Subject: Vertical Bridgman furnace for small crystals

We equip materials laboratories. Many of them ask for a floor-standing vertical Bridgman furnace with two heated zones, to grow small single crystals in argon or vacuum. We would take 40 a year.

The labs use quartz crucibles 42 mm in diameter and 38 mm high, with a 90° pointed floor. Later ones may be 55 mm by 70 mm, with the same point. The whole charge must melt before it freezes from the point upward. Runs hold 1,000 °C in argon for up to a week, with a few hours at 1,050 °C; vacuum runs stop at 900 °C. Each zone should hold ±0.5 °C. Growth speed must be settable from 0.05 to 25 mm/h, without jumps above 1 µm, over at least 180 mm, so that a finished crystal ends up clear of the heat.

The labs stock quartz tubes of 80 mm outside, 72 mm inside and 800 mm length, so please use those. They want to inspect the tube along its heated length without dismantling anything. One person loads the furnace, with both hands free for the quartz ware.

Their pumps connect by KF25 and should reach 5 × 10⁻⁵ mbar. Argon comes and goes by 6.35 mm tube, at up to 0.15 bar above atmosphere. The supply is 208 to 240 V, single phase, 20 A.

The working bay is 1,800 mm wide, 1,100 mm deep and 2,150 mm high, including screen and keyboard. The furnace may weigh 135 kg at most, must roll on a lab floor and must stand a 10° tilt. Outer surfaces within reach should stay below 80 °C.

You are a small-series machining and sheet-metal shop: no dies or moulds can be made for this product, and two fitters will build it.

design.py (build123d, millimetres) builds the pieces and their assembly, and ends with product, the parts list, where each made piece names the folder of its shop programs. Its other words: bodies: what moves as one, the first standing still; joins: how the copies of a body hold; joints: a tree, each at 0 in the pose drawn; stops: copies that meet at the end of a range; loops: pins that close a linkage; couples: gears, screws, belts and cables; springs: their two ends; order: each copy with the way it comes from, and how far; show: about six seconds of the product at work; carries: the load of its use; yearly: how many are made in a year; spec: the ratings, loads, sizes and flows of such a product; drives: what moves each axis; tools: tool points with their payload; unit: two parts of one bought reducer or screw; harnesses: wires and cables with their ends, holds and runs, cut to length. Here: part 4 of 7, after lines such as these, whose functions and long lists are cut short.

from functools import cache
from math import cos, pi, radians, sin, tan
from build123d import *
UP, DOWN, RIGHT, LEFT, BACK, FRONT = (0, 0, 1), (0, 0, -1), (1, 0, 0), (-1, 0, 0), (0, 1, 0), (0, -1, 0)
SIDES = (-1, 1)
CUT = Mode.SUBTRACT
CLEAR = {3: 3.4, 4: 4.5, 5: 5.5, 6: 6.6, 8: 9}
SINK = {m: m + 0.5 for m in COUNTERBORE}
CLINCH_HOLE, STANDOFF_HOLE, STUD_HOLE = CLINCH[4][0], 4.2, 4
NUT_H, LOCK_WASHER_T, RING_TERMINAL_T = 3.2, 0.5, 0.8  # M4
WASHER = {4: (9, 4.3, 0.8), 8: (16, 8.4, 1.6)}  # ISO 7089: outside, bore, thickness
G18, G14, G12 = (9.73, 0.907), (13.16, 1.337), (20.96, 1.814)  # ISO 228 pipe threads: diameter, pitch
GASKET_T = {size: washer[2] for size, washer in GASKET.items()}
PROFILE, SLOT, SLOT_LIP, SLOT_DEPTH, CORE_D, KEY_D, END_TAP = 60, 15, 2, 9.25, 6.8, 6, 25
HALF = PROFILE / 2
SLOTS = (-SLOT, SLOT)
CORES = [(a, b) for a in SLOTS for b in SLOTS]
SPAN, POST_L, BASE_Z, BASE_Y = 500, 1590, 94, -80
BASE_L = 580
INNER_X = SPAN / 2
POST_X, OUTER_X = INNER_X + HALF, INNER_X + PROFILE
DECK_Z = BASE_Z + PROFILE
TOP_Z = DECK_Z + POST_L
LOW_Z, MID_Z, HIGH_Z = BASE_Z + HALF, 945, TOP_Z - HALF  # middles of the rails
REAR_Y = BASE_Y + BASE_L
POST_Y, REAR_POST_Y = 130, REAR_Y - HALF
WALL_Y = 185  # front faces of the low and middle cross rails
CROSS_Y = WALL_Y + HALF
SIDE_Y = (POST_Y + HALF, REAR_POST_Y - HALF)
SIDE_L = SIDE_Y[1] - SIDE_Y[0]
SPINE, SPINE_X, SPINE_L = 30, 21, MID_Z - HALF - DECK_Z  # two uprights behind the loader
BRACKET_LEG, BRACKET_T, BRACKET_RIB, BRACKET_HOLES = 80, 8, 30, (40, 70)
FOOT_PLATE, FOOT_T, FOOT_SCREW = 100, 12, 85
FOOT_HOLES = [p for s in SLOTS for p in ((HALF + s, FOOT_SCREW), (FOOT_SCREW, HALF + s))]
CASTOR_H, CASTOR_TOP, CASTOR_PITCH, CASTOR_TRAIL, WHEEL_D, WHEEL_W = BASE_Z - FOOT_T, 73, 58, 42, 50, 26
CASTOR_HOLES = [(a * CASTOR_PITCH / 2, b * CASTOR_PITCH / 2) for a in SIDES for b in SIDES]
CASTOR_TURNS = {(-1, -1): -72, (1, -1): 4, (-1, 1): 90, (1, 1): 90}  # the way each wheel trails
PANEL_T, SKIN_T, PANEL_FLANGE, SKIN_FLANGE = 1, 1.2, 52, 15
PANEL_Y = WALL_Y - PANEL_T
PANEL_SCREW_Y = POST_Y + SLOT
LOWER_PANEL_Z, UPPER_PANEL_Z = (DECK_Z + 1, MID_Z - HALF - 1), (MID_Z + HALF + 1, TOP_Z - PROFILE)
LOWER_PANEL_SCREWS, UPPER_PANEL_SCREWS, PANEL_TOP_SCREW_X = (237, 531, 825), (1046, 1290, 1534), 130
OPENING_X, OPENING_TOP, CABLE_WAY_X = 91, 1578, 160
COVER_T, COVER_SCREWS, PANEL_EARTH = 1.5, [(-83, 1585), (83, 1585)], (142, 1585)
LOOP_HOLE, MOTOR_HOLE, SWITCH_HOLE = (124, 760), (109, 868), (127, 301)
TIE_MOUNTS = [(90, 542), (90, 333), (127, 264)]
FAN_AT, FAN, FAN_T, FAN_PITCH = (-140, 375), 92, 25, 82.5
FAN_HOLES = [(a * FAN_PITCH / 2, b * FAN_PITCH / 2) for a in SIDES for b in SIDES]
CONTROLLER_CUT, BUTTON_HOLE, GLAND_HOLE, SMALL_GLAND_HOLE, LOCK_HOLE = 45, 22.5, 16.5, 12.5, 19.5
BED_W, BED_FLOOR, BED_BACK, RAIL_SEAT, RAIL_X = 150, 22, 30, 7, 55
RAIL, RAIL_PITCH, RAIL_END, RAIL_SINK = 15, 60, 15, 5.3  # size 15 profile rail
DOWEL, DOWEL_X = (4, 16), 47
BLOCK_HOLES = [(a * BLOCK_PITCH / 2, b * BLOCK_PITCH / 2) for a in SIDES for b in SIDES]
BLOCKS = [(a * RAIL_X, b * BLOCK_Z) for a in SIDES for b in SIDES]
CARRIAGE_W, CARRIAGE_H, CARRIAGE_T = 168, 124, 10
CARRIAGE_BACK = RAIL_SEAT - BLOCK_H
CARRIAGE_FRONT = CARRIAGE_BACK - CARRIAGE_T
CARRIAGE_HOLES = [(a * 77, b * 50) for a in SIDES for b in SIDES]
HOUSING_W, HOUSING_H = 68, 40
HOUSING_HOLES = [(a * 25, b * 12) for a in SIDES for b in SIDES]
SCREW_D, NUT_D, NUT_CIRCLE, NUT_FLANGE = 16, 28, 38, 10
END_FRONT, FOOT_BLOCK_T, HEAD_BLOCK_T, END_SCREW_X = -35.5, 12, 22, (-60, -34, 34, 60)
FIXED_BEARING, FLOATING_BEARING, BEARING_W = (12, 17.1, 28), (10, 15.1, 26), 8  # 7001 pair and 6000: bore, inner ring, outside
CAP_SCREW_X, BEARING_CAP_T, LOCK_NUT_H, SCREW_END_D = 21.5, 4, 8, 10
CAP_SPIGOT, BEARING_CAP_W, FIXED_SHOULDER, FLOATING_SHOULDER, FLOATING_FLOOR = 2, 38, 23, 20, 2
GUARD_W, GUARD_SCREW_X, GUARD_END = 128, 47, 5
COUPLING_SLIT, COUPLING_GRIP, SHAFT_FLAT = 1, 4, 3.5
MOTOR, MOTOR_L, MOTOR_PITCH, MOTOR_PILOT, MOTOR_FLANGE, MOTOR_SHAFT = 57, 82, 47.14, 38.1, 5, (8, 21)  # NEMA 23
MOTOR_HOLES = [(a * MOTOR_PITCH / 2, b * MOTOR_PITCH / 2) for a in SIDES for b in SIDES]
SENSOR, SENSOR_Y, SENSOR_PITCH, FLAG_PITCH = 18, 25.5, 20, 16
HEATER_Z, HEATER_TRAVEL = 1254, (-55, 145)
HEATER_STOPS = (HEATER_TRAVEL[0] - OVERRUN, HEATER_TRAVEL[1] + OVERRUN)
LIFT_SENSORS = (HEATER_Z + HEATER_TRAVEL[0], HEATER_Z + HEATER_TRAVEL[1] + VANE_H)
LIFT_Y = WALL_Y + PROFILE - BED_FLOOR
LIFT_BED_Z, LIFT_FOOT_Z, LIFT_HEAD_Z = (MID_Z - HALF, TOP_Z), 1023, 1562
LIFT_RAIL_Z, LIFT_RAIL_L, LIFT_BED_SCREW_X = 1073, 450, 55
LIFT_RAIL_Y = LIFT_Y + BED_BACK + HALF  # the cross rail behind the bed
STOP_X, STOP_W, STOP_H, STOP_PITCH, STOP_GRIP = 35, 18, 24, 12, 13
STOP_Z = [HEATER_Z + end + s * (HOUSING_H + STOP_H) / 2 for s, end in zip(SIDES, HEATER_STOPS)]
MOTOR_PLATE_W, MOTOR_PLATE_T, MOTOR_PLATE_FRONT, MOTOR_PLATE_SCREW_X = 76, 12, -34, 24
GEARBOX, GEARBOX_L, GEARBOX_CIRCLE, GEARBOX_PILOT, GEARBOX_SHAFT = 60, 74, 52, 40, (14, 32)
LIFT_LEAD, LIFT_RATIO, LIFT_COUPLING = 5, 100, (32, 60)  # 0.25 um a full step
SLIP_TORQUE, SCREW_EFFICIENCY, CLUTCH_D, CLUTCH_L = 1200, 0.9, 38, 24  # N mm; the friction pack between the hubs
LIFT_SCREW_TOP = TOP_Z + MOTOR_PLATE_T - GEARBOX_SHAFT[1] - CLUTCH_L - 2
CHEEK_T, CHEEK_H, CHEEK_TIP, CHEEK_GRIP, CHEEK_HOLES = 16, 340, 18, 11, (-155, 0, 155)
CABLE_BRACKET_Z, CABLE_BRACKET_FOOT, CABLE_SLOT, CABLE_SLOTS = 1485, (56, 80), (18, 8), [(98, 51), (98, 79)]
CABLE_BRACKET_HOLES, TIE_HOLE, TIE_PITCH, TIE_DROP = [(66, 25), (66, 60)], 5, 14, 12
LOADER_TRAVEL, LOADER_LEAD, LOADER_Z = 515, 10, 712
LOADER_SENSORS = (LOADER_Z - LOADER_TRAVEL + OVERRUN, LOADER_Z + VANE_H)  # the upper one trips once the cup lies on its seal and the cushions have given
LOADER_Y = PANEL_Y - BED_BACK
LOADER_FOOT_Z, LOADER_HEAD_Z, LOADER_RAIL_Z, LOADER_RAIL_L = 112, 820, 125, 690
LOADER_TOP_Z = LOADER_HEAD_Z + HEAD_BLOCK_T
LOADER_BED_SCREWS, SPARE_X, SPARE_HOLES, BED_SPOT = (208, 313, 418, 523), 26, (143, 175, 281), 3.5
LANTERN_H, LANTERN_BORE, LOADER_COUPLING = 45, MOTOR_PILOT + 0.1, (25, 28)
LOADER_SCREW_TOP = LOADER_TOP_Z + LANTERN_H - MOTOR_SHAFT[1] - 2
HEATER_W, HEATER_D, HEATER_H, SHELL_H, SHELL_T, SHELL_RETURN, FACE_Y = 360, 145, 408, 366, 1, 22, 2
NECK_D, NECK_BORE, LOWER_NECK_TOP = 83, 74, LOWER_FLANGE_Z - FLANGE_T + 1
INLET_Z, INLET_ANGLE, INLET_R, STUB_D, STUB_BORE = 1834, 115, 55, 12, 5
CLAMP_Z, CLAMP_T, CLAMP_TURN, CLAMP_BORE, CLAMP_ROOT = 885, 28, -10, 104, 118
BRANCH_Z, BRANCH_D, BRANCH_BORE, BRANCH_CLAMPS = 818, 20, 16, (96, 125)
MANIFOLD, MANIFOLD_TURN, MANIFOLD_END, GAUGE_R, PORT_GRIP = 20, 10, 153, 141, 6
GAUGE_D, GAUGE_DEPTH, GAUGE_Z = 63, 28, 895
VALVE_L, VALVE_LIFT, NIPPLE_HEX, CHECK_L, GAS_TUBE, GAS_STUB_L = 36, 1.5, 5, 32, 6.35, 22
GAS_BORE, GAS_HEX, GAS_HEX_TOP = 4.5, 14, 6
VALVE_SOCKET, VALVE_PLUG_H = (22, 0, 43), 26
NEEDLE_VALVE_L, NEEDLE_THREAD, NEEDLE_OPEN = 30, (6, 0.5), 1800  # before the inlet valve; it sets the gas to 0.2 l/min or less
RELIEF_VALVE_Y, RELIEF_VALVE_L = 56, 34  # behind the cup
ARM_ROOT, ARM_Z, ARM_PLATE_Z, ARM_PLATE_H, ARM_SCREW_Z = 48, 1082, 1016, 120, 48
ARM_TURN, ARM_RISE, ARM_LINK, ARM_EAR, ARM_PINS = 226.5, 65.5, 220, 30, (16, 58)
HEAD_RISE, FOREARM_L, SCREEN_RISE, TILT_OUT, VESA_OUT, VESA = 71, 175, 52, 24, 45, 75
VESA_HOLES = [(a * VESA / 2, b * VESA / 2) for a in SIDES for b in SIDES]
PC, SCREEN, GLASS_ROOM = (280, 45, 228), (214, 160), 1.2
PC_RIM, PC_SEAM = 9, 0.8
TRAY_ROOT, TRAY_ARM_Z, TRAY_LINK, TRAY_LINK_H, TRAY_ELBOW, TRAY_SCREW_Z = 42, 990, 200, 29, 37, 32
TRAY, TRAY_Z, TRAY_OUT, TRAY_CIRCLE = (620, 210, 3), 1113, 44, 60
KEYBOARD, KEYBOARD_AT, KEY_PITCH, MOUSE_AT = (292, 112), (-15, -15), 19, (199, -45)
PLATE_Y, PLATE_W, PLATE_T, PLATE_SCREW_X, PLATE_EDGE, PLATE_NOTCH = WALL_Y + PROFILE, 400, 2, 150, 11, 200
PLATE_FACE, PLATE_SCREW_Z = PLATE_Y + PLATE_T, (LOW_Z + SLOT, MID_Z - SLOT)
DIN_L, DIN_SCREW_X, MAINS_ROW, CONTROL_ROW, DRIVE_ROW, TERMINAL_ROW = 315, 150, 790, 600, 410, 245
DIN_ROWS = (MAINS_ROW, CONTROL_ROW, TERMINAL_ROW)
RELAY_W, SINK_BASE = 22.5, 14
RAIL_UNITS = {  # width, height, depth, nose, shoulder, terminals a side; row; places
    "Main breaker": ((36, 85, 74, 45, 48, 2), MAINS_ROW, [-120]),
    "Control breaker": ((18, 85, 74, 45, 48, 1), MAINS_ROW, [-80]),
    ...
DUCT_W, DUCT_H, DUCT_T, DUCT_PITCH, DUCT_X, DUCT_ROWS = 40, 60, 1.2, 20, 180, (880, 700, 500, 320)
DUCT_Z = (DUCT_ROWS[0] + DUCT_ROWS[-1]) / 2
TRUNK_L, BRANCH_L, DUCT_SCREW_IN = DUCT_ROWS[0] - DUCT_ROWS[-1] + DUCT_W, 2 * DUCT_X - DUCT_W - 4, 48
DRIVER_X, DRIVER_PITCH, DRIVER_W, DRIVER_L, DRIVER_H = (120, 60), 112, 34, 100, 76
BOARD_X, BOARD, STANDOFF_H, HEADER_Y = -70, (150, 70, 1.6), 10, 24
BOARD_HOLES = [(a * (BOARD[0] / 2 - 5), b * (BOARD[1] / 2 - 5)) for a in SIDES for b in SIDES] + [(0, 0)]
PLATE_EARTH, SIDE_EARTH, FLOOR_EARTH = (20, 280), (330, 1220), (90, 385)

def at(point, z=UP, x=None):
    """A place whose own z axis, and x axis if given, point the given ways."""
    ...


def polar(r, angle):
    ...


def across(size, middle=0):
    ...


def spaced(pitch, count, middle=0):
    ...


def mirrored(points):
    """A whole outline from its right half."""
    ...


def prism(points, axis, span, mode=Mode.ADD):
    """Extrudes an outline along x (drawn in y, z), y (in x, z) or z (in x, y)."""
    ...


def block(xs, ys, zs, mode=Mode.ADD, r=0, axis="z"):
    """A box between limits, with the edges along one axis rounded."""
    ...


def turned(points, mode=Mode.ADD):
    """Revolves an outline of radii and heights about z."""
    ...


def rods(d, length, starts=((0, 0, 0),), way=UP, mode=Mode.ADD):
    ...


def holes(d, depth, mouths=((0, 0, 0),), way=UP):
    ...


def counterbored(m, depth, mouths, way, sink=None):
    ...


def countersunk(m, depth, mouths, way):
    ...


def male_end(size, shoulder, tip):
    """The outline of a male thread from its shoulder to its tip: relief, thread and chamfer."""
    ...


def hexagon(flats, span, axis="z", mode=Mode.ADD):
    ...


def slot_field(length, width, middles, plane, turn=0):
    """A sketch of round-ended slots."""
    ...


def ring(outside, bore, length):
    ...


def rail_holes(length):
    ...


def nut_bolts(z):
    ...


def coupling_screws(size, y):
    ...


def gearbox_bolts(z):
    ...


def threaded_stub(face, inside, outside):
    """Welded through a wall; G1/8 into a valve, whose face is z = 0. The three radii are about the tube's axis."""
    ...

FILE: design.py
@cache
def make_gauge_case():
    """A 63 dial facing +z, with its G1/4 stem toward -y."""
    r, half, seat = GAUGE_D / 2, GAUGE_DEPTH / 2, BRANCH_Z + MANIFOLD / 2 - GAUGE_Z
    with BuildPart() as piece:
        turned([(0, -half), (r - 1, -half, 2), (r - 1, half - 8), (r, half - 8), (r, half, 1.5), (r - 2.5, half), (r - 2.5, half - 7), (0, half - 7)])
        rods(11, -seat - r + 3, [(0, seat, 0)], BACK)
        hexagon(17, (seat + GASKET_T[G14], seat + 12), "y")
        rods(G14[0], PORT_GRIP + 2, [(0, seat + 2, 0)], FRONT)
        holes(3, 20, [(0, seat - PORT_GRIP, 0)], BACK)
    return piece.part


@cache
def make_gauge_dial():
    with BuildPart() as piece:
        rods(GAUGE_D - 5, 1)
        holes(2.1, 1)
        for length, ticks in ((6, range(0, 26, 5)), (3, [k for k in range(26) if k % 5])):
            with Locations(*[Rot(0, 0, 225 - 10.8 * k) * Pos(26 - length / 2, 0, 1) for k in ticks]):
                Box(length, 0.6, 0.6, mode=CUT)
    return piece.part


@cache
def make_gauge_pointer():
    with BuildPart() as piece:
        rods(2, 2)
        rods(6, 1.2, [(0, 0, 1.8)])
        prism([(-10, -1.6), (24, -0.4), (24, 0.4), (-10, 1.6)], "z", (2, 2.6))
    return piece.part


@cache
def make_gauge_window():
    with BuildPart() as piece:
        rods(GAUGE_D - 5, 1.5)
    return piece.part


@cache
def make_solenoid_body():
    """Direct-acting valve, shut without current: G1/8 in at -x and out at +x, core tube along z."""
    half = VALVE_L / 2
    with BuildPart() as piece:
        block(across(VALVE_L), across(32), across(18), r=5)
        rods(13, 62)
        hexagon(14, (62, 66))
        holes(9.1, 34, [(0, 0, 6)])
        holes(12, 3, [(0, 0, 3)])
        holes(2, 5, [(0, 0, -2), (-4.5, 0, -2)])
        holes(2.5, half + 1, [(half, 0, -1)], LEFT)
        holes(2.5, half - 3.5, [(-half, 0, -1)], RIGHT)
        for s in SIDES:
            holes(G18[0], PORT_GRIP + 1, [(s * half, 0, 0)], (-s, 0, 0))
    return piece.part


@cache
def make_solenoid_plunger():
    with BuildPart() as piece:
        turned([(0, 3), (2.5, 3), (2.5, 7), (4.5, 7), (4.5, 40 - VALVE_LIFT), (0, 40 - VALVE_LIFT)])
    return piece.part


@cache
def make_solenoid_coil():
    """Its socket faces +x."""
    x, _, z = VALVE_SOCKET
    with BuildPart() as piece:
        block((-18, x - 2), across(32), (19, 62), r=4)
        rods(30, 10, [(0, 0, 9)])
        block((x - 2, x), across(26), across(30, z))
        holes(13, 62)
        holes(3, 7, [VALVE_SOCKET], LEFT)
    return piece.part


@cache
def make_valve_plug():
    """EN 175301-803, on z = 0; the cable leaves toward +x."""
    with BuildPart() as piece:
        block(across(28), across(38), (0, VALVE_PLUG_H), r=4)
        rods(15, 10, [(14, 0, VALVE_PLUG_H / 2)], RIGHT)
        holes(CLEAR[3], VALVE_PLUG_H)
        holes(6.5, VALVE_PLUG_H, [(0, 0, 20)])
    return piece.part


@cache
def make_hex_nipple():
    with BuildPart() as piece:
        rods(G18[0], 2 * PORT_GRIP + NIPPLE_HEX, [(0, 0, -PORT_GRIP)])
        hexagon(14, (GASKET_T[G18], NIPPLE_HEX - GASKET_T[G18]))
        holes(5, 2 * PORT_GRIP + NIPPLE_HEX, [(0, 0, -PORT_GRIP)])
    return piece.part


@cache
def make_check_valve():
    """Keeps air out of the vent under vacuum; G1/8 male under z = 0, female at the far end."""
    with BuildPart() as piece:
        rods(G18[0], PORT_GRIP + 2, [(0, 0, 2)], DOWN)
        rods(14, CHECK_L - 10, [(0, 0, 10)])
        hexagon(16, (GASKET_T[G18], 10))
        hexagon(16, (CHECK_L - 12, CHECK_L))
        holes(4, CHECK_L + PORT_GRIP, [(0, 0, -PORT_GRIP)])
        holes(G18[0], PORT_GRIP + 1, [(0, 0, CHECK_L)], DOWN)
    return piece.part


@cache
def make_needle_valve_body():
    """G1/8 female in at -x and male out at +x; the seat lies on the z axis."""
    half = NEEDLE_VALVE_L / 2
    with BuildPart() as piece:
        block((-half, half - GASKET_T[G18]), across(16), across(16), r=2, axis="x")
        rods(G18[0], half + PORT_GRIP, way=RIGHT)
        hexagon(12, (0, 17))
        holes(G18[0], PORT_GRIP + 1, [(-half, 0, 0)], RIGHT)
        holes(2.5, half + 1, [(-half, 0, -2.5)], RIGHT)
        holes(2, 3, [(0, 0, -2.5)])
        holes(NEEDLE_THREAD[0], 17, [(0, 0, 0.5)])
        holes(2.5, half + PORT_GRIP, [(0, 0, 2)], RIGHT)
        holes(7, 4, [(half + PORT_GRIP, 0, 0)], LEFT)
    return piece.part


@cache
def make_needle_valve_stem():
    """Drawn all but shut."""
    r = NEEDLE_THREAD[0] / 2
    with BuildPart() as piece:
        turned([(0, -1), (0.3, -1), (1.1, 1), (1.1, 5), (r, 5), (r, 20), (7, 20, 1), (7, 28, 1), (0, 28)])
    return piece.part


def make_relief_stub():
    return threaded_stub(RELIEF_VALVE_Y, NECK_BORE / 2, NECK_D / 2)


@cache
def make_relief_valve():
    """Guards the quartz when both solenoid valves are shut; G1/8 female at z = 0, and vents round its spring case."""
    with BuildPart() as piece:
        turned([(0, 0), (8, 0), (8, RELIEF_VALVE_L - 6), (6, RELIEF_VALVE_L - 6), (6, RELIEF_VALVE_L, 1), (0, RELIEF_VALVE_L)])
        hexagon(17, (0, 10))
        holes(G18[0], PORT_GRIP + 1)
        holes(STUB_BORE, 11)
        holes(3, 16, [(-8, 0, 16)], RIGHT)
    return piece.part


@cache
def make_gas_stub():
    """G1/8 under z = 0, the valve's face, to a 1/4 inch tube end."""
    r, flat, shoulder = GAS_TUBE / 2, GAS_HEX / 2, GASKET_T[G18]
    with BuildPart() as piece:
        turned([(GAS_BORE / 2, -PORT_GRIP), *male_end(G18, shoulder, -PORT_GRIP)[::-1], (flat - 0.2, shoulder), (flat + 1.2, shoulder + 0.8), (flat + 1.2, GAS_HEX_TOP - 0.8),
                (flat - 0.2, GAS_HEX_TOP), (r, GAS_HEX_TOP), (r, GAS_STUB_L), (GAS_BORE / 2, GAS_STUB_L)])
        hexagon(GAS_HEX, (-PORT_GRIP, GAS_STUB_L), mode=Mode.INTERSECT)
    return piece.part


# ---------------------------------------------------------------- Operator station
@cache
def make_arm_wall_plate():
    """The screen arm's foot, about its swivel; the post lies toward +x."""
    middle = ARM_PLATE_Z - ARM_Z
    with BuildPart() as piece:
        prism([(ARM_ROOT, middle - ARM_PLATE_H / 2), (ARM_ROOT, middle + ARM_PLATE_H / 2), (30, middle + ARM_PLATE_H / 2, 10), (30, middle - ARM_PLATE_H / 2, 14)], "y", across(50))
        rods(46, 67, [(0, 0, -2)], DOWN)
        prism([(-20, -69), (32, -90), (32, -58), (-20, -58)], "y", across(16))
        holes(20.1, 41, [(0, 0, -2)], DOWN)
        counterbored(6, 18, [(30, y, middle + z) for y in SLOTS for z in (-ARM_SCREW_Z, -ARM_SCREW_Z / 3)], RIGHT, 10)
    return piece.part


def make_arm_collar():
    return ring(44, 20.1, 4)


def arm_ear(side, lift):
    """The web and the two pins on which the parallel links turn."""
    block((0, side * (ARM_EAR + 7)), across(16), (lift + ARM_PINS[0] - 8, lift + ARM_PINS[1] + 8), r=6, axis="y")
    rods(8, 40, [(side * ARM_EAR, -20, lift + z) for z in ARM_PINS], BACK)


@cache
def make_arm_shoulder():
    with BuildPart() as piece:
        turned([(0, -40), (10, -40), (10, 2), (22, 2), (22, 70, 2), (0, 70)])
        block((15, 30), across(50), (2, 70), CUT)
        arm_ear(1, 0)
    return piece.part


@cache
def make_arm_link():
    """One of two parallel links, along x between its pins; its back is toward +z."""
    with BuildPart() as piece:
        block((-9, ARM_LINK + 9), across(38), (-8, 13), r=8, axis="y")
        for x in (0, ARM_LINK):
            block(across(80, x), across(16.4), (-8, 13), CUT)
        holes(8.1, 38, [(x, -19, 0) for x in (0, ARM_LINK)], BACK)
    return piece.part


@cache
def make_arm_head():
    with BuildPart() as piece:
        turned([(0, -65), (20, -65, 2), (20, -2), (0, -2)])
        block((-30, -15), across(50), (-65, 0), CUT)
        arm_ear(-1, -HEAD_RISE)
        holes(20.1, 31, [(0, 0, -2)], DOWN)
    return piece.part


@cache
def make_forearm():
    with BuildPart() as piece:
        turned([(0, -30), (10, -30), (10, 2), (20, 2), (20, 39, 2), (0, 39)])
        block((0, FOREARM_L), across(28), (12, 37), r=4, axis="x")
        rods(32, 25, [(FOREARM_L, 0, 12)])
        holes(12.1, 25, [(FOREARM_L, 0, 12)])
    return piece.part


@cache
def make_screen_swivel():
    """About the pan axis, at the height of the screen's middle."""
    with BuildPart() as piece:
        turned([(0, -38), (6, -38), (6, -15), (14, -15), (14, 12, 2), (0, 12)])
        block(across(16), (-TILT_OUT - 9, 0), across(18), r=8, axis="x")
        rods(8, 30, [(-15, -TILT_OUT, 0)], RIGHT)
    return piece.part


@cache
def make_screen_plate():
    """VESA 75."""
    with BuildPart() as piece:
        block(across(VESA + 17), (-VESA_OUT, 3 - VESA_OUT), across(VESA + 17), r=8, axis="y")
        for s in SIDES:
            block((s * 8.1, s * 14), (1 - VESA_OUT, 8 - TILT_OUT), across(16), r=5, axis="x")
        holes(8.1, 30, [(-15, -TILT_OUT, 0)], RIGHT)
        holes(CLEAR[4], 3, [(x, -VESA_OUT, z) for x, z in VESA_HOLES], BACK)
    return piece.part


@cache
def make_touch_pc():
    """Its back is y = 0."""
    width, depth, height = PC
    with BuildPart() as piece:
        block(across(width), (-depth, 10 - depth), across(height), r=10, axis="y")
        chamfer(piece.faces().sort_by(Axis.Y)[0].edges(), 3)
        with BuildSketch(Plane.XZ.offset(depth)) as seam:  # between the rim and the front foil
            RectangleRounded(width - 2 * PC_RIM, height - 2 * PC_RIM, 4)
            RectangleRounded(width - 2 * (PC_RIM + PC_SEAM), height - 2 * (PC_RIM + PC_SEAM), 4 - PC_SEAM, mode=CUT)
        extrude(seam.sketch, -PC_SEAM, mode=CUT)
        block(across(width - 24), (10 - depth, 0), across(height - 24), r=6, axis="y")
        block(across(SCREEN[0] + 2 * GLASS_ROOM), (-depth, 2 - depth), across(SCREEN[1] + 2 * GLASS_ROOM), CUT)
        holes(4, 8, [(x, 0, z) for x, z in VESA_HOLES], FRONT)
        extrude(slot_field(120, 3, [(s * (62 + 8 * k), 0) for s in SIDES for k in range(7)], Plane.XZ, 90), 3, mode=CUT)
    return piece.part


@cache
def make_touch_screen():
    with BuildPart() as piece:
        block(across(SCREEN[0]), (0.5 - PC[1], 2 - PC[1]), across(SCREEN[1]))
    return piece.part


@cache
def make_tray_wall_plate():
    """The keyboard arm's foot, about its first swivel; the post lies toward +x."""
    with BuildPart() as piece:
        block((TRAY_ROOT - 8, TRAY_ROOT), across(48), across(2 * TRAY_SCREW_Z + 20), r=6, axis="x")
        block((0, TRAY_ROOT - 4), across(16), (-22, 0))
        rods(25, 22, way=DOWN)
        rods(12, TRAY_LINK_H)
        holes(CLEAR[6], 8, [(TRAY_ROOT, y, s * TRAY_SCREW_Z) for y in SLOTS for s in SIDES], LEFT)
    return piece.part

@cache
def make_tray_link(pin):
    """Turns on the pin below it, and carries the next pin."""
    with BuildPart() as piece:
        block((0, TRAY_LINK), across(16), (1, TRAY_LINK_H - 1), r=3, axis="x")
        rods(25, TRAY_LINK_H + 1, [(0, 0, 0), (TRAY_LINK, 0, 0)])
        rods(12, TRAY_LINK_H + 1 + pin, [(TRAY_LINK, 0, 0)])
        holes(12.1, TRAY_LINK_H + 1)
    return piece.part


@cache
def make_tray_head():
    top = TRAY_Z - TRAY_ARM_Z - 2 * (TRAY_LINK_H + 1)
    with BuildPart() as piece:
        turned([(0, 0), (12, 0), (12, 44, 4), (0, 44)])
        block((-38, 0), (-TRAY_OUT - 14, -6), (-3, top - 14), r=9, axis="y")
        for d, mode in ((14, Mode.ADD), (6, CUT)):  # the head of the tilt screw
            rods(d, 3, [(-19, -TRAY_OUT - 14, (top - 17) / 2)], FRONT, mode)
        with Locations((0, -TRAY_OUT, top - 3)):
            Cone(26, 41, 11, align=(Align.CENTER, Align.CENTER, Align.MAX))
        rods(82, 3, [(0, -TRAY_OUT, top)], DOWN)
        block(across(100), across(140), (-3, 0), CUT)
        holes(12.1, 33)
        holes(4, 8, [(x, y - TRAY_OUT, top) for x, y, _ in tray_screws()], DOWN)
    return piece.part


def tray_screws():
    return [(*polar(TRAY_CIRCLE / 2, a), TRAY[2]) for a in range(45, 360, 90)]


@cache
def make_keyboard_tray():
    with BuildPart() as piece:
        block(across(TRAY[0]), across(TRAY[1]), (0, TRAY[2]), r=15)
        countersunk(4, TRAY[2], tray_screws(), DOWN)
    return piece.part


@cache
def make_keyboard():
    width, depth = KEYBOARD
    keys = [(KEY_PITCH * i, KEY_PITCH * k) for i in range(-7, 8) for k in range(-2, 3) if k > -2 or abs(i) > 2]
    with BuildPart() as piece:
        block(across(width), across(depth), (0, 14), r=6)
        chamfer(piece.edges().group_by(Axis.Z)[-1], 2)
        with BuildSketch(Plane.XY.offset(14)):
            with Locations(*keys):
                Rectangle(KEY_PITCH - 3.5, KEY_PITCH - 3.5)
            with Locations((0, -2 * KEY_PITCH)):
                Rectangle(5 * KEY_PITCH - 3.5, KEY_PITCH - 3.5)
        extrude(amount=6)
    return piece.part


@cache
def make_mouse():
    with BuildPart() as piece:
        for z, x, length, width in ((0, 0, 54, 28), (6, 0, 57, 31), (14, -2, 50, 28), (21, -4, 36, 21), (26, -6, 14, 9)):
            with BuildSketch(Plane.XY.offset(z)):
                with Locations((x, 0)):
                    Ellipse(length, width)
        loft()
    return piece.part


# ---------------------------------------------------------------- Electrics
def plate_nuts():
    """Clinch nuts in the mounting plate, as x and z: for the DIN rails, the stepper drivers and the ducts."""
    ducts = [(x, z) for z in DUCT_ROWS for x in across(BRANCH_L - 2 * DUCT_SCREW_IN)] + [(s * DUCT_X, z) for s in SIDES for z in across(TRUNK_L - 2 * DUCT_SCREW_IN, DUCT_Z)]
    return [(s * DIN_SCREW_X, z) for s in SIDES for z in DIN_ROWS], [(x, z) for x in DRIVER_X for z in across(DRIVER_PITCH, DRIVE_ROW)], ducts


@cache
def make_mounting_plate():
    """z = 0 is its lower row of screws; the notch clears the heater bed."""
    foot = PLATE_SCREW_Z[0]
    top, notch = PLATE_SCREW_Z[1] - foot + PLATE_EDGE, LIFT_BED_Z[0] - foot - 3
    with BuildPart() as piece:
        prism(mirrored([(PLATE_W / 2, -PLATE_EDGE, 4), (PLATE_W / 2, top, 4), (PLATE_NOTCH / 2, top, 4), (PLATE_NOTCH / 2, notch, 4)]), "y", (0, PLATE_T))
        holes(CLEAR[5], PLATE_T, [(s * PLATE_SCREW_X, 0, z - foot) for s in SIDES for z in PLATE_SCREW_Z], BACK)
        holes(CLINCH_HOLE, PLATE_T, [(x, 0, z - foot) for row in plate_nuts() for x, z in row], BACK)
        holes(STANDOFF_HOLE, PLATE_T, [(BOARD_X + x, 0, DRIVE_ROW + z - foot) for x, z in BOARD_HOLES], BACK)
        holes(CLEAR[4], PLATE_T, [(PLATE_EARTH[0], 0, PLATE_EARTH[1] - foot)], BACK)
    return piece.part


@cache
def make_din_rail():
    """EN 60715, 35 x 7.5."""
    with BuildPart() as piece:
        prism(mirrored([(13.5, 0), (13.5, 6.5), (17.5, 6.5), (17.5, 7.5), (12.5, 7.5), (12.5, 1)]), "x", across(DIN_L))
        holes(CLEAR[4], 1, [(s * DIN_SCREW_X, 0, 0) for s in SIDES])
    return piece.part


@cache
def make_rail_unit(name):
    """Switchgear that clips on a DIN rail: terminals on its two shoulders, and a nose between them."""
    width, height, depth, nose, shoulder, count = RAIL_UNITS[name][0]
    pitch = width / count
    with BuildPart() as piece:
        prism(mirrored([(17.5, 7.5), (17.5, 6.5), (15, 6.5), (15, 3.5), (height / 2, 3.5), (height / 2, shoulder), (nose / 2, shoulder), (nose / 2, depth)]), "x", across(width))
        holes(min(7, 0.65 * pitch), 3, [((k + 0.5) * pitch - width / 2, s * (height + nose) / 4, shoulder) for k in range(count) for s in SIDES], DOWN)
    return piece.part


@cache
def make_breaker(name):
    width, _, depth, *_ = RAIL_UNITS[name][0]
    with BuildPart() as piece:
        add(make_rail_unit(name))
        prism([(-8, depth), (6, depth), (11, depth + 8, 1), (6, depth + 10, 1)], "x", across(width - 8))
    return piece.part


@cache
def make_solid_state_relay():
    _, height, depth, *_ = RAIL_UNITS["Solid state relay"][0]
    with BuildPart() as piece:
        add(make_rail_unit("Solid state relay"))
        block(across(RELAY_W), across(height), (SINK_BASE, depth), Mode.INTERSECT)
    return piece.part


@cache
def make_relay_heat_sink():
    """Its foot clips on the rail, and its fins flank the relay."""
    width, height, depth, *_ = RAIL_UNITS["Solid state relay"][0]
    with BuildPart() as piece:
        add(make_rail_unit("Solid state relay"))
        block(across(RELAY_W), across(height), (SINK_BASE, depth), CUT)
        with Locations(*[(x, 0, SINK_BASE + 2.5 + 8 * k) for x in across(width) for k in range(11)]):
            Box(width - RELAY_W - 6, height, 5, mode=CUT)
    return piece.part


@cache
def wiring_duct(length, gaps=()):
    """Slotted duct along x; fingers are broken out where another duct meets it."""
    count = int(length / 2 - DUCT_PITCH / 2) // DUCT_PITCH
    with BuildPart() as piece:
        prism(mirrored([(DUCT_W / 2, 0), (DUCT_W / 2, DUCT_H), (DUCT_W / 2 - DUCT_T, DUCT_H), (DUCT_W / 2 - DUCT_T, DUCT_T)]), "x", across(length))
        for width, places in ((DUCT_PITCH / 2, [DUCT_PITCH * k for k in range(-count, count + 1)]), (DUCT_W + 10, gaps)):
            for x in places:
                block(across(width, x), across(DUCT_W), (3, DUCT_H), CUT)
        holes(CLEAR[4], DUCT_T, [(x, 0, 0) for x in across(length - 2 * DUCT_SCREW_IN)])
    return piece.part


def make_upright_duct():
    return wiring_duct(TRUNK_L, tuple(z - DUCT_Z for z in DUCT_ROWS))


def make_cross_duct():
    return wiring_duct(BRANCH_L)


@cache
def make_duct_cover(length):
    with BuildPart() as piece:
        prism(mirrored([(DUCT_W / 2 + 1, DUCT_H + 1), (DUCT_W / 2 + 1, DUCT_H - 3), (DUCT_W / 2, DUCT_H - 3), (DUCT_W / 2, DUCT_H)]), "x", across(length))
    return piece.part


@cache
def make_stepper_driver():
    """Stands on edge, with its fins upright."""
    with BuildPart() as piece:
        block(across(DRIVER_W), across(DRIVER_PITCH + 10), (0, 3), r=2)
        block(across(DRIVER_W), across(DRIVER_L), (3, DRIVER_H))
        with Locations(*[(DRIVER_W / 2, 0, z) for z in spaced(8, 8, DRIVER_H / 2 + 3)]):
            Box(14, DRIVER_L, 6, mode=CUT)
        holes(CLEAR[4], 3, [(0, y, 0) for y in across(DRIVER_PITCH)])
    return piece.part


@cache
def make_interface_board():
    with BuildPart() as piece:
        block(across(BOARD[0]), across(BOARD[1]), (0, BOARD[2]), r=2)
        holes(3.2, BOARD[2], [(*p, 0) for p in BOARD_HOLES])
    return piece.part


@cache
def make_temperature_controller():
    """48 x 48; its bezel lies on z = 0."""
    with BuildPart() as piece:
        block(across(48), across(48), (0, 7), r=2)
        block(across(CONTROLLER_CUT), across(CONTROLLER_CUT), (-80, 0), r=1)
        prism(mirrored([(CONTROLLER_CUT / 2 + 0.5, -SKIN_T), (CONTROLLER_CUT / 2 - 1, -12)]), "y", across(12))
        block(across(38), (-6, 19), (6.5, 7), CUT)
        rods(6, 1, [(x, -15, 7) for x in (-15, -5, 5, 15)])
    return piece.part


@cache
def make_panel_switch(size, depth):
    """The fixed part of a 22 mm control: a contact block behind the panel, and a threaded neck through z = 0."""
    with BuildPart() as piece:
        rods(22, 3 + SKIN_T, [(0, 0, -SKIN_T)])
        block(across(size), across(size), (-depth, -SKIN_T), r=3)
        holes(12.1, 23, [(0, 0, 3)], DOWN)
    return piece.part


@cache
def make_stop_button():
    with BuildPart() as piece:
        turned([(0, -15), (6, -15), (6, 8), (19, 8), (20, 16, 3), (0, 20)])
    return piece.part


@cache
def make_start_button():
    with BuildPart() as piece:
        turned([(0, -15), (6, -15), (6, 8), (11, 8), (11, 12, 1.5), (0, 12)])
    return piece.part


@cache
def make_button_bezel():
    """Its collar keeps the button from being pressed by accident."""
    with BuildPart() as piece:
        turned([(11, 0), (15, 0), (14, 13, 1), (11.3, 13), (11.3, 3), (11, 3)])
    return piece.part


@cache
def make_isolator_knob():
    with BuildPart() as piece:
        turned([(0, -19), (6, -19), (6, 3.1), (17, 3.1), (17, 8), (0, 8)])
        block(across(38), across(9), (8, 20), r=3)
    return piece.part


@cache
def make_fan():
    with BuildPart() as piece:
        block(across(FAN), across(FAN), (0, FAN_T), r=5)
        holes(FAN - 4, FAN_T)
        rods(36, FAN_T - 2)
        block(across(FAN - 2), across(4), (0, 3))
        with Locations(*[Rot(0, 0, a) * Pos(29, 0, 13) * Rot(35, 0, 0) for a in range(0, 360, 72)]):
            Box(26, 20, 1.2)
        holes(CLEAR[4], FAN_T, [(*p, 0) for p in FAN_HOLES])
    return piece.part


# ---------------------------------------------------------------- Places, bodies and order of assembly
CAP, BUTTON, HEX, SUNK, TAPPING = "Cap screw", "Button screw", "Hex bolt", "Countersunk screw", "Tapping screw"
STANDARDS = {CAP: "ISO4762", BUTTON: "ISO7380", HEX: "ISO4017", SUNK: "ISO10642", TAPPING: "TAPPING"}
PLACES, BODIES, FASTENERS, EARTHS = {}, {"frame": []}, {}, {}
JOINS, JOINTS, LOOPS, SPRINGS, GROUPS, MEMBERS = [], [], [], [], [], []


def heading(spot, way=UP):
    """A way of the piece, in the product's frame."""
    return tuple(round(v, 5) + 0 for v in ((spot * Pos(way)).position - spot.position).normalized())


def point(spot, local=(0, 0, 0)):
    return [round(v, 3) for v in (spot * Pos(local)).position]


def on(spot, points, out=UP, x=None):
    return [spot * at(p, out, x) for p in points]


def join(kind, copies, others):
    JOINS.extend([a, b, kind] for a in copies for b in others)


def joint(name, kind, base, spot, axis=UP, **more):
    """A joint moves the body of its own name."""
    JOINTS.append({"name": name, "type": kind, "on": base, "moves": name, "at": point(spot), "axis": heading(spot, axis), **more})


class Bench:
    """A run of assembly steps: a named group that is built aside, or the main line."""

    def __init__(self, name=None, body="frame"):
        self.name, self.body, self.steps = name, body, []

    def place(self, piece, spots, body=None):
        places = PLACES.setdefault(piece, [])
        names = [f"{piece}-{len(places) + k + 1}" for k in range(len(spots))]
        places += spots
        BODIES.setdefault(body or self.body, []).extend(names)
        return names

    def step(self, names, way, travel=None):
        """The way in is one straight move, or a list of them."""
        moves = {"path": way} if isinstance(way, list) else {"from": way, "travel": travel}
        self.steps.append({"put": names, **(moves if self.steps else {})})

    def fit(self, piece, spots, way=UP, travel=30, body=None, singly=False):
        """Puts copies in, each from the given side of its own frame."""
        spots = spots if isinstance(spots, list) else [spots]
        names, lots = self.place(piece, spots, body), {}
        for name, spot in zip(names, spots):
            lots.setdefault((heading(spot, way), singly and name), []).append(name)
        for (common, _), lot in lots.items():
            self.step(lot, common, travel)
        return names

    def unit(self, parts, way=UP, travel=30):
        """Puts in the parts of one bought unit, each as piece, place and body."""
        names = [self.place(piece, [spot], body)[0] for piece, spot, body in parts]
        self.step(names, heading(parts[0][1], way), travel)
        return names

    def take(self, group, way=UP, travel=30):
        GROUPS.append({"group": group.name, "steps": group.steps})
        self.step(["@" + group.name], way, travel)

    def screws(self, kind, m, length, spots, body=None, clear=1, singly=False, finish="stainless steel"):
        size = f"{m}x{length}" if kind == TAPPING else f"M{m}x{length}"
        FASTENERS[f"{kind} {size}"] = {"bought": f"{STANDARDS[kind]} {size}", "finish": finish}
        return self.fit(f"{kind} {size}", spots, UP, length + clear, body, singly)

    def slot_screws(self, kind, m, length, spots, grip, clear=1):
        self.screws(kind, m, length, spots, clear=clear)
        slot_nuts(m, [spot * Pos(0, 0, -grip) for spot in spots])


def slot_nuts(m, spots):
    """They are slid into their profile before the frame is closed."""
    for spot in spots:
        member = next(b for b in MEMBERS if b.holds(spot * Pos(0, 0, -4)))
        member.load(member.place(f"Slot nut M{m}", [at(point(spot), heading(spot), heading(member.spot))]))


class Member(Bench):
    """A length of profile with its slot nuts and, at those ends that meet other members, the screws whose heads slide in their slots."""

    def __init__(self, name, piece, spot, length, ends=2, cores=CORES, size=PROFILE):
        super().__init__(name)
        self.spot, self.length, self.size, self.nuts = spot, length, size, []
        self.copy = self.fit(piece, spot)
        for z, out in [(-SLOT_LIP, DOWN), (length + SLOT_LIP, UP)][:ends]:
            self.screws(BUTTON, 8, 20, on(spot, [(*c, z) for c in cores], out))
        MEMBERS.append(self)

    def holds(self, spot):
        x, y, z = (self.spot.inverse() * spot).position
        return max(abs(x), abs(y)) < self.size / 2 and 0 < z < self.length

    def load(self, nuts):
        if not self.nuts:
            self.steps.insert(1, {"put": self.nuts, "from": heading(self.spot), "travel": self.length + 10})
        self.nuts += nuts


WORLD, line = Pos(), Bench()
HAND = {-1: "left", 1: "right"}
CLAMP = Pos(0, 0, CLAMP_Z) * Rot(0, 0, CLAMP_TURN)


def cross_rail(name, y, z, piece="Cross rail"):
    return Member(name, piece, at((-INNER_X, y, z), RIGHT, BACK), SPAN)


def build_frame():
    def posts(row, y):
        for s in SIDES:
            line.take(Member(f"{HAND[s]} {row} post", "Post", Pos(s * POST_X, y, DECK_Z), POST_L, 1), UP, POST_L + 20)

    def side_rails(level, z, way):
        for s in SIDES:
            line.take(Member(f"{HAND[s]} {level} side rail", "Side rail", at((s * POST_X, SIDE_Y[0], z), BACK, RIGHT), SIDE_L), way, 100)

    line.take(cross_rail("low rail", CROSS_Y, LOW_Z, "Spine rail"))
    for s in SIDES:
        line.take(Member(f"{HAND[s]} spine", "Spine", Pos(s * SPINE_X, CROSS_Y - SLOT, DECK_Z), SPINE_L, 2, [(0, 0)], SPINE), (s, 0, 0), INNER_X + 10)
    line.take(cross_rail("middle rail", CROSS_Y, MID_Z, "Spine rail"), RIGHT, OUTER_X)
    side_rails("middle", MID_Z, BACK)
    posts("front", POST_Y)
    side_rails("top", HIGH_Z, UP)
    line.take(cross_rail("slide rail", LIFT_RAIL_Y, HIGH_Z), BACK, SIDE_L)
    posts("rear", REAR_POST_Y)
    line.take(cross_rail("front top rail", POST_Y, HIGH_Z), UP, 70)
    line.take(cross_rail("rear top rail", REAR_POST_Y, HIGH_Z), UP, 70)
    for s in SIDES:
        line.take(Member(f"{HAND[s]} base rail", "Base rail", at((s * POST_X, BASE_Y, LOW_Z), BACK, RIGHT), BASE_L, 0), FRONT, BASE_L + 10)
    line.take(cross_rail("front base rail", BASE_Y + HALF, LOW_Z), FRONT, 70)
    line.take(cross_rail("rear base rail", REAR_POST_Y, LOW_Z), BACK, 70)
    for member in MEMBERS:
        ends = {POST_L: [at((0, 0, POST_L))], BASE_L: [at((0, 0, BASE_L)), at((0, 0, 0), DOWN)]}.get(member.length, [])
        join("press", line.fit("End cap", [member.spot * e for e in ends], UP, 12), member.copy)


def build_castors():
    for (sx, sy), turn in CASTOR_TURNS.items():
        name = f"{HAND[sx]} {'front' if sy < 0 else 'rear'}"
        corner = at((sx * OUTER_X, BASE_Y if sy < 0 else REAR_Y, BASE_Z), UP, (-sx, 0, 0) if sx == sy else (0, -sy, 0))
        line.fit("Castor plate", corner, DOWN)
        line.slot_screws(CAP, 8, 12, on(corner, [(*p, SINK[8] - FOOT_T) for p in FOOT_HOLES], DOWN), FOOT_T - SINK[8])
        mount = Pos(point(corner, (CASTOR_TOP / 2, CASTOR_TOP / 2, -BASE_Z)))
        swivel = mount * Rot(0, 0, turn)
        axle = swivel * at((CASTOR_TRAIL, 0, WHEEL_D / 2), BACK)
        turning = [(piece, swivel, f"{name} castor") for piece in ("Castor body", "Castor foot", "Castor thumbwheel")]
        line.unit([("Castor mount", mount, None), *turning, ("Castor wheel", axle, f"{name} wheel")], DOWN)
        line.screws(BUTTON, 6, 12, on(mount, [(*p, CASTOR_H - 3) for p in CASTOR_HOLES], DOWN), singly=True)
        joint(f"{name} castor", "hinge", "frame", mount * Pos(0, 0, CASTOR_H - 12))
        joint(f"{name} wheel", "hinge", f"{name} castor", axle)


def fit_earth_nuts(bench, name, spot, stud):
    """A lock washer on bare metal, a plain washer, and two nuts with the ring terminal between them."""
    nut = spot * Pos(0, 0, LOCK_WASHER_T + WASHER[4][2])
    bench.fit("Earth lock washer", spot, UP, 15)
    bench.fit("Washer M4", spot * Pos(0, 0, LOCK_WASHER_T), UP, 15)
    for z in (0, NUT_H + RING_TERMINAL_T):
        bench.fit("Nut M4", nut * Pos(0, 0, z), UP, 15)
    EARTHS[name] = stud[0], nut * Pos(0, 0, NUT_H)


def fit_earth_stud(bench, name, spot, t):
    """A screw through bare sheet."""
    fit_earth_nuts(bench, name, spot, bench.screws(BUTTON, 4, 12, [spot * at((0, 0, -t), DOWN)]))


def press_earth_stud(bench, name, spot, sheet):
    """A flush stud in a masked spot of a coated sheet."""
    stud = bench.fit("Earth stud", spot * Pos(0, 0, -SKIN_T), DOWN, 15)
    join("press", stud, sheet)
    fit_earth_nuts(bench, name, spot, stud)


def build_front():
    for piece, span, rows in (("Lower panel", LOWER_PANEL_Z, LOWER_PANEL_SCREWS), ("Upper panel", UPPER_PANEL_Z, UPPER_PANEL_SCREWS)):
        line.fit(piece, Pos(0, WALL_Y, span[0]), FRONT, 240)
        line.slot_screws(BUTTON, 5, 8, [at((s * (INNER_X - PANEL_T), PANEL_SCREW_Y, z), (-s, 0, 0)) for s in SIDES for z in rows], PANEL_T)
    line.slot_screws(BUTTON, 5, 8, [at((s * PANEL_TOP_SCREW_X, PANEL_SCREW_Y, UPPER_PANEL_Z[1] - PANEL_T), DOWN) for s in SIDES], PANEL_T)
    join("press", line.fit("Clinch nut M4", [at((x, WALL_Y, z), BACK) for x, z in COVER_SCREWS], UP, 5), ["Upper panel-1"])
    fit_earth_stud(line, "front", at((PANEL_EARTH[0], WALL_Y, PANEL_EARTH[1]), BACK), PANEL_T)
    line.fit("Grommet", [at((x, PANEL_Y, z), FRONT) for x, z in (LOOP_HOLE, MOTOR_HOLE)], UP, 8)
    line.fit("Small grommet", at((SWITCH_HOLE[0], PANEL_Y, SWITCH_HOLE[1]), FRONT), UP, 8)
    join("glue", line.fit("Tie mount", [at((x, PANEL_Y, z), FRONT, RIGHT) for x, z in TIE_MOUNTS]), ["Lower panel-1"])
    for s in SIDES:
        inward = (-s, 0, 0)
        corners = [((s * POST_X, POST_Y - HALF, DECK_Z), FRONT, UP), ((s * INNER_X, POST_Y, TOP_Z - PROFILE), inward, DOWN),
                   ((s * INNER_X, WALL_Y, LOW_Z), inward, FRONT), ((s * INNER_X, WALL_Y, MID_Z), inward, FRONT)]
        for origin, first, second in corners:
            corner = at(origin, Vector(first).cross(Vector(second)), first)
            line.fit("Corner bracket", corner, (1, 1, 0))
            heads = [(u, BRACKET_T, z) for u in BRACKET_HOLES for z in SLOTS]
            line.slot_screws(CAP, 8, 16, on(corner, heads, BACK) + on(corner, [(v, u, z) for u, v, z in heads], RIGHT), BRACKET_T)
    for d in SLOTS:
        strips = [("Rail strip", (-INNER_X, POST_Y - HALF, HIGH_Z + d), RIGHT, FRONT), ("Rail strip", (-INNER_X, BASE_Y, LOW_Z + d), RIGHT, FRONT),
                  ("Rail strip", (-INNER_X, BASE_Y + HALF + d, DECK_Z), RIGHT, UP), ("Middle strip", (BRACKET_LEG - INNER_X, WALL_Y, MID_Z + d), RIGHT, FRONT)]
        for s in SIDES:
            strips += [("Post strip", (s * POST_X + d, POST_Y - HALF, DECK_Z + BRACKET_LEG), UP, FRONT), ("Toe strip", (s * POST_X + d, BASE_Y, DECK_Z), BACK, UP),
                       ("Low strip", (s * BED_W / 2, WALL_Y, LOW_Z + d), (s, 0, 0), FRONT)]
        for piece, start, along, out in strips:
            spot = at(start, along, Vector(out).cross(Vector(along)))
            join("snap", line.fit(piece, spot, BACK, 8), next(b for b in MEMBERS if b.holds(spot * Pos(0, -4, 10))).copy)


def build_slide(name, axis, foot, head, rail_z, rail_l, z, sensors):
    """Rails, screw, bearings, carriage and limit switches on a bed."""
    moving, turning = name.lower(), f"{name.lower()} screw"
    bench, carriage, top = Bench(f"{moving} slide"), axis * Pos(0, 0, z), head + HEAD_BLOCK_T - CAP_SPIGOT

    def end(piece, base, t):
        bench.fit(piece, axis * Pos(0, 0, base), UP if base == head else FRONT, 190)
        bench.screws(SUNK, 5, 16, on(axis, [(x, BED_BACK, base + t / 2) for x in END_SCREW_X], BACK))
        join("press", bench.fit("Dowel", on(axis, [(s * DOWEL_X, BED_BACK - DOWEL[1], base + t / 2) for s in SIDES], BACK), UP, DOWEL[1] + 1), [f"{name} bed-1"])

    def bearing(kind, base):
        spot = axis * Pos(0, 0, base)
        _, inner = bench.unit([(f"{kind} bearing outer", spot, None), (f"{kind} bearing inner", spot, turning)], UP, 190)
        join("press", [inner], [f"{name} ball screw-1"])

    bench.fit(f"{name} bed", axis * Pos(0, 0, min(foot, LIFT_BED_Z[0])))
    bench.fit(f"{name} rail", [axis * Pos(s * RAIL_X, RAIL_SEAT, rail_z) for s in SIDES], FRONT)
    bench.screws(CAP, 4, 16, on(axis, [(s * RAIL_X, RAIL_SEAT - RAIL + RAIL_SINK, rail_z + h) for s in SIDES for h in rail_holes(rail_l)], FRONT), finish="blackened steel")
    bench.fit("Guide block", [carriage * Pos(x, RAIL_SEAT, h) * Rot(0, 180 * (h < 0), 0) for x, h in BLOCKS], UP, rail_l + 100, moving)
    end("Foot block", foot, FOOT_BLOCK_T)
    bearing("Floating", foot + FLOATING_FLOOR)
    bench.unit([(f"{name} ball screw", axis * Pos(0, 0, top - 2 * BEARING_W), turning), (f"{name} ball nut", carriage * Pos(0, 0, -HOUSING_H / 2), moving)], UP, 15)
    bench.fit("Nut housing", carriage, UP, rail_l + 100, moving)
    bench.screws(CAP, 5, 20, on(carriage, nut_bolts(-HOUSING_H / 2 - NUT_FLANGE), DOWN), moving)
    end("Head block", head, HEAD_BLOCK_T)
    for k in (2, 1):
        bearing("Fixed", top - k * BEARING_W)
    bench.fit("Lock nut", axis * Pos(0, 0, top), UP, 170, turning)
    bench.fit("Carriage", carriage, FRONT, body=moving)
    bench.screws(CAP, 4, 10, on(carriage, [(x + u, CARRIAGE_FRONT + SINK[4], h + v) for x, h in BLOCKS for u, v in BLOCK_HOLES], FRONT), moving)
    bench.screws(CAP, 5, 16, on(carriage, [(x, CARRIAGE_FRONT + SINK[5], h) for x, h in HOUSING_HOLES], FRONT), moving)
    bench.fit("Switch flag", carriage * Pos(CARRIAGE_W / 2, 0, 0), RIGHT, body=moving)
    bench.screws(BUTTON, 3, 8, on(carriage, [(CARRIAGE_W / 2 + COVER_T, CARRIAGE_BACK - CARRIAGE_T / 2, h) for h in across(FLAG_PITCH)], RIGHT), moving)
    bench.fit("Limit switch", [axis * Pos(BED_W / 2, 0, h) for h in sensors], RIGHT)
    bench.screws(CAP, 3, 25, on(axis, [(BED_W / 2 + SENSOR, SENSOR_Y, h) for middle in sensors for h in across(SENSOR_PITCH, middle)], RIGHT))
    joint(turning, "hinge", "frame", axis * Pos(0, 0, top - BEARING_W), DOWN)
    return bench, carriage


def fit_coupling(bench, name, size, spot, shaft):
    group = Bench(f"{name.lower()} coupling", f"{name.lower()} screw")
    join("clamp", group.fit(f"{name} coupling", spot), [f"{name} ball screw-1", shaft])
    group.screws(CAP, 3, 10, on(spot, coupling_screws(size, -COUPLING_GRIP), FRONT), clear=10)
    bench.take(group, UP, 45)


def fit_motor(bench, spot, rotor):
    bench.unit([("Motor case", spot, None), ("Motor shaft", spot, rotor)])
    bench.screws(CAP, 4, 12, on(spot, [(*p, MOTOR_FLANGE) for p in MOTOR_HOLES]))


def build_heater_slide():
    axis = Pos(0, LIFT_Y, 0)
    bench, carriage = build_slide("Heater", axis, LIFT_FOOT_Z, LIFT_HEAD_Z, LIFT_RAIL_Z, LIFT_RAIL_L, HEATER_Z, LIFT_SENSORS)
    cap = axis * Pos(0, 0, LIFT_HEAD_Z + HEAD_BLOCK_T)
    bench.fit("Bearing cap", cap, UP, 170)
    bench.screws(CAP, 5, 12, on(cap, [(s * CAP_SCREW_X, 0, BEARING_CAP_T) for s in SIDES]))
    bench.fit("Stop block", [axis * Pos(STOP_X, BED_FLOOR, z) for z in STOP_Z], FRONT, 60)
    bench.screws(CAP, 4, 20, on(axis, [(STOP_X, BED_FLOOR - STOP_GRIP, z) for middle in STOP_Z for z in across(STOP_PITCH, middle)], FRONT))
    fit_coupling(bench, "Heater", LIFT_COUPLING, axis * Pos(0, 0, LIFT_SCREW_TOP + 1 + CLUTCH_L / 2), "Gearbox output-1")
    line.take(bench, UP, LIFT_BED_Z[1] - LIFT_BED_Z[0] + 10)
    guard = axis * Pos(0, END_FRONT, LIFT_FOOT_Z + FOOT_BLOCK_T / 2)
    line.fit("Screw guard", guard, FRONT)
    line.screws(BUTTON, 3, 8, on(guard, [(s * GUARD_SCREW_X, -COVER_T, z) for s in SIDES for z in (0, LIFT_HEAD_Z - LIFT_FOOT_Z)], FRONT))
    for y, z, out in ((BED_BACK, MID_Z, BACK), (BED_FLOOR, HIGH_Z, FRONT)):
        line.slot_screws(CAP, 8, 16, on(axis, [(s * LIFT_BED_SCREW_X, y, z + d) for s in SIDES for d in SLOTS], out), BED_BACK - BED_FLOOR)
    bracket = axis * Pos(0, BED_BACK, CABLE_BRACKET_Z)
    line.fit("Cable bracket", bracket, BACK)
    line.screws(BUTTON, 4, 8, on(bracket, [(x, PLATE_T, z) for x, z in CABLE_BRACKET_HOLES], BACK))

    drive, plate = Bench("heater drive"), axis * Pos(0, 0, TOP_Z)
    gearbox = plate * Pos(0, 0, MOTOR_PLATE_T)
    drive.fit("Motor plate", plate)
    drive.unit([("Gearbox case", gearbox, None), ("Gearbox output", gearbox, "heater screw"), ("Gearbox input", gearbox, "heater motor")], UP, 35)
    drive.screws(CAP, 5, 16, on(plate, gearbox_bolts(SINK[5]), DOWN))
    fit_motor(drive, gearbox * Pos(0, 0, GEARBOX_L), "heater motor")
    line.take(drive)
    line.slot_screws(CAP, 8, 20, [Pos(s * MOTOR_PLATE_SCREW_X, LIFT_RAIL_Y + d, TOP_Z + MOTOR_PLATE_T) for s in SIDES for d in SLOTS], MOTOR_PLATE_T)
    line.fit("Drive cover", Pos(0, PANEL_Y, OPENING_TOP), FRONT, 100)
    line.screws(BUTTON, 4, 6, [at((x, PANEL_Y - COVER_T, z), FRONT) for x, z in COVER_SCREWS])
    line.fit("Heater cheek", [Pos(x, HEATER_D, HEATER_Z) for x, _ in CARRIAGE_HOLES[::2]], FRONT, body="heater")
    line.screws(CAP, 5, 20, on(carriage, [(x, CARRIAGE_FRONT - CHEEK_GRIP, z) for x, z in CARRIAGE_HOLES], FRONT), "heater")
    joint("heater", "slide", "frame", carriage, range=HEATER_STOPS)
    joint("heater motor", "hinge", "frame", gearbox * Pos(0, 0, GEARBOX_L), DOWN)


def build_loader_slide():
    axis = Pos(0, LOADER_Y, 0)
    bench, carriage = build_slide("Loader", axis, LOADER_FOOT_Z, LOADER_HEAD_Z, LOADER_RAIL_Z, LOADER_RAIL_L, LOADER_Z, LOADER_SENSORS)
    lantern = axis * Pos(0, 0, LOADER_TOP_Z)
    bench.fit("Motor lantern", lantern)
    bench.screws(CAP, 5, 12, on(lantern, [(s * CAP_SCREW_X, 0, BEARING_CAP_T) for s in SIDES]))
    fit_coupling(bench, "Loader", LOADER_COUPLING, axis * Pos(0, 0, LOADER_SCREW_TOP + 1), "Motor shaft-1")
    fit_motor(bench, lantern * Pos(0, 0, LANTERN_H), "loader screw")
    join("glue", bench.fit("Loader buffer", axis * Pos(0, 0, LOADER_FOOT_Z + FOOT_BLOCK_T), FRONT), ["Foot block-1"])
    line.take(bench, FRONT, 80)
    line.slot_screws(BUTTON, 6, 12, on(axis, [(s * SPINE_X, BED_FLOOR + BED_SPOT, z) for s in SIDES for z in LOADER_BED_SCREWS], FRONT), BED_BACK - BED_FLOOR - BED_SPOT + PANEL_T)
    guard = axis * Pos(0, END_FRONT, LOADER_FOOT_Z + FOOT_BLOCK_T / 2)
    line.fit("Loader guard", guard, FRONT)
    line.screws(BUTTON, 3, 8, on(guard, [(s * GUARD_SCREW_X, -COVER_T, z) for s in SIDES for z in (0, LOADER_HEAD_Z - LOADER_FOOT_Z)], FRONT))
    joint("loader", "slide", "frame", carriage, range=(-LOADER_TRAVEL, 0), after=UNCLAMPED)
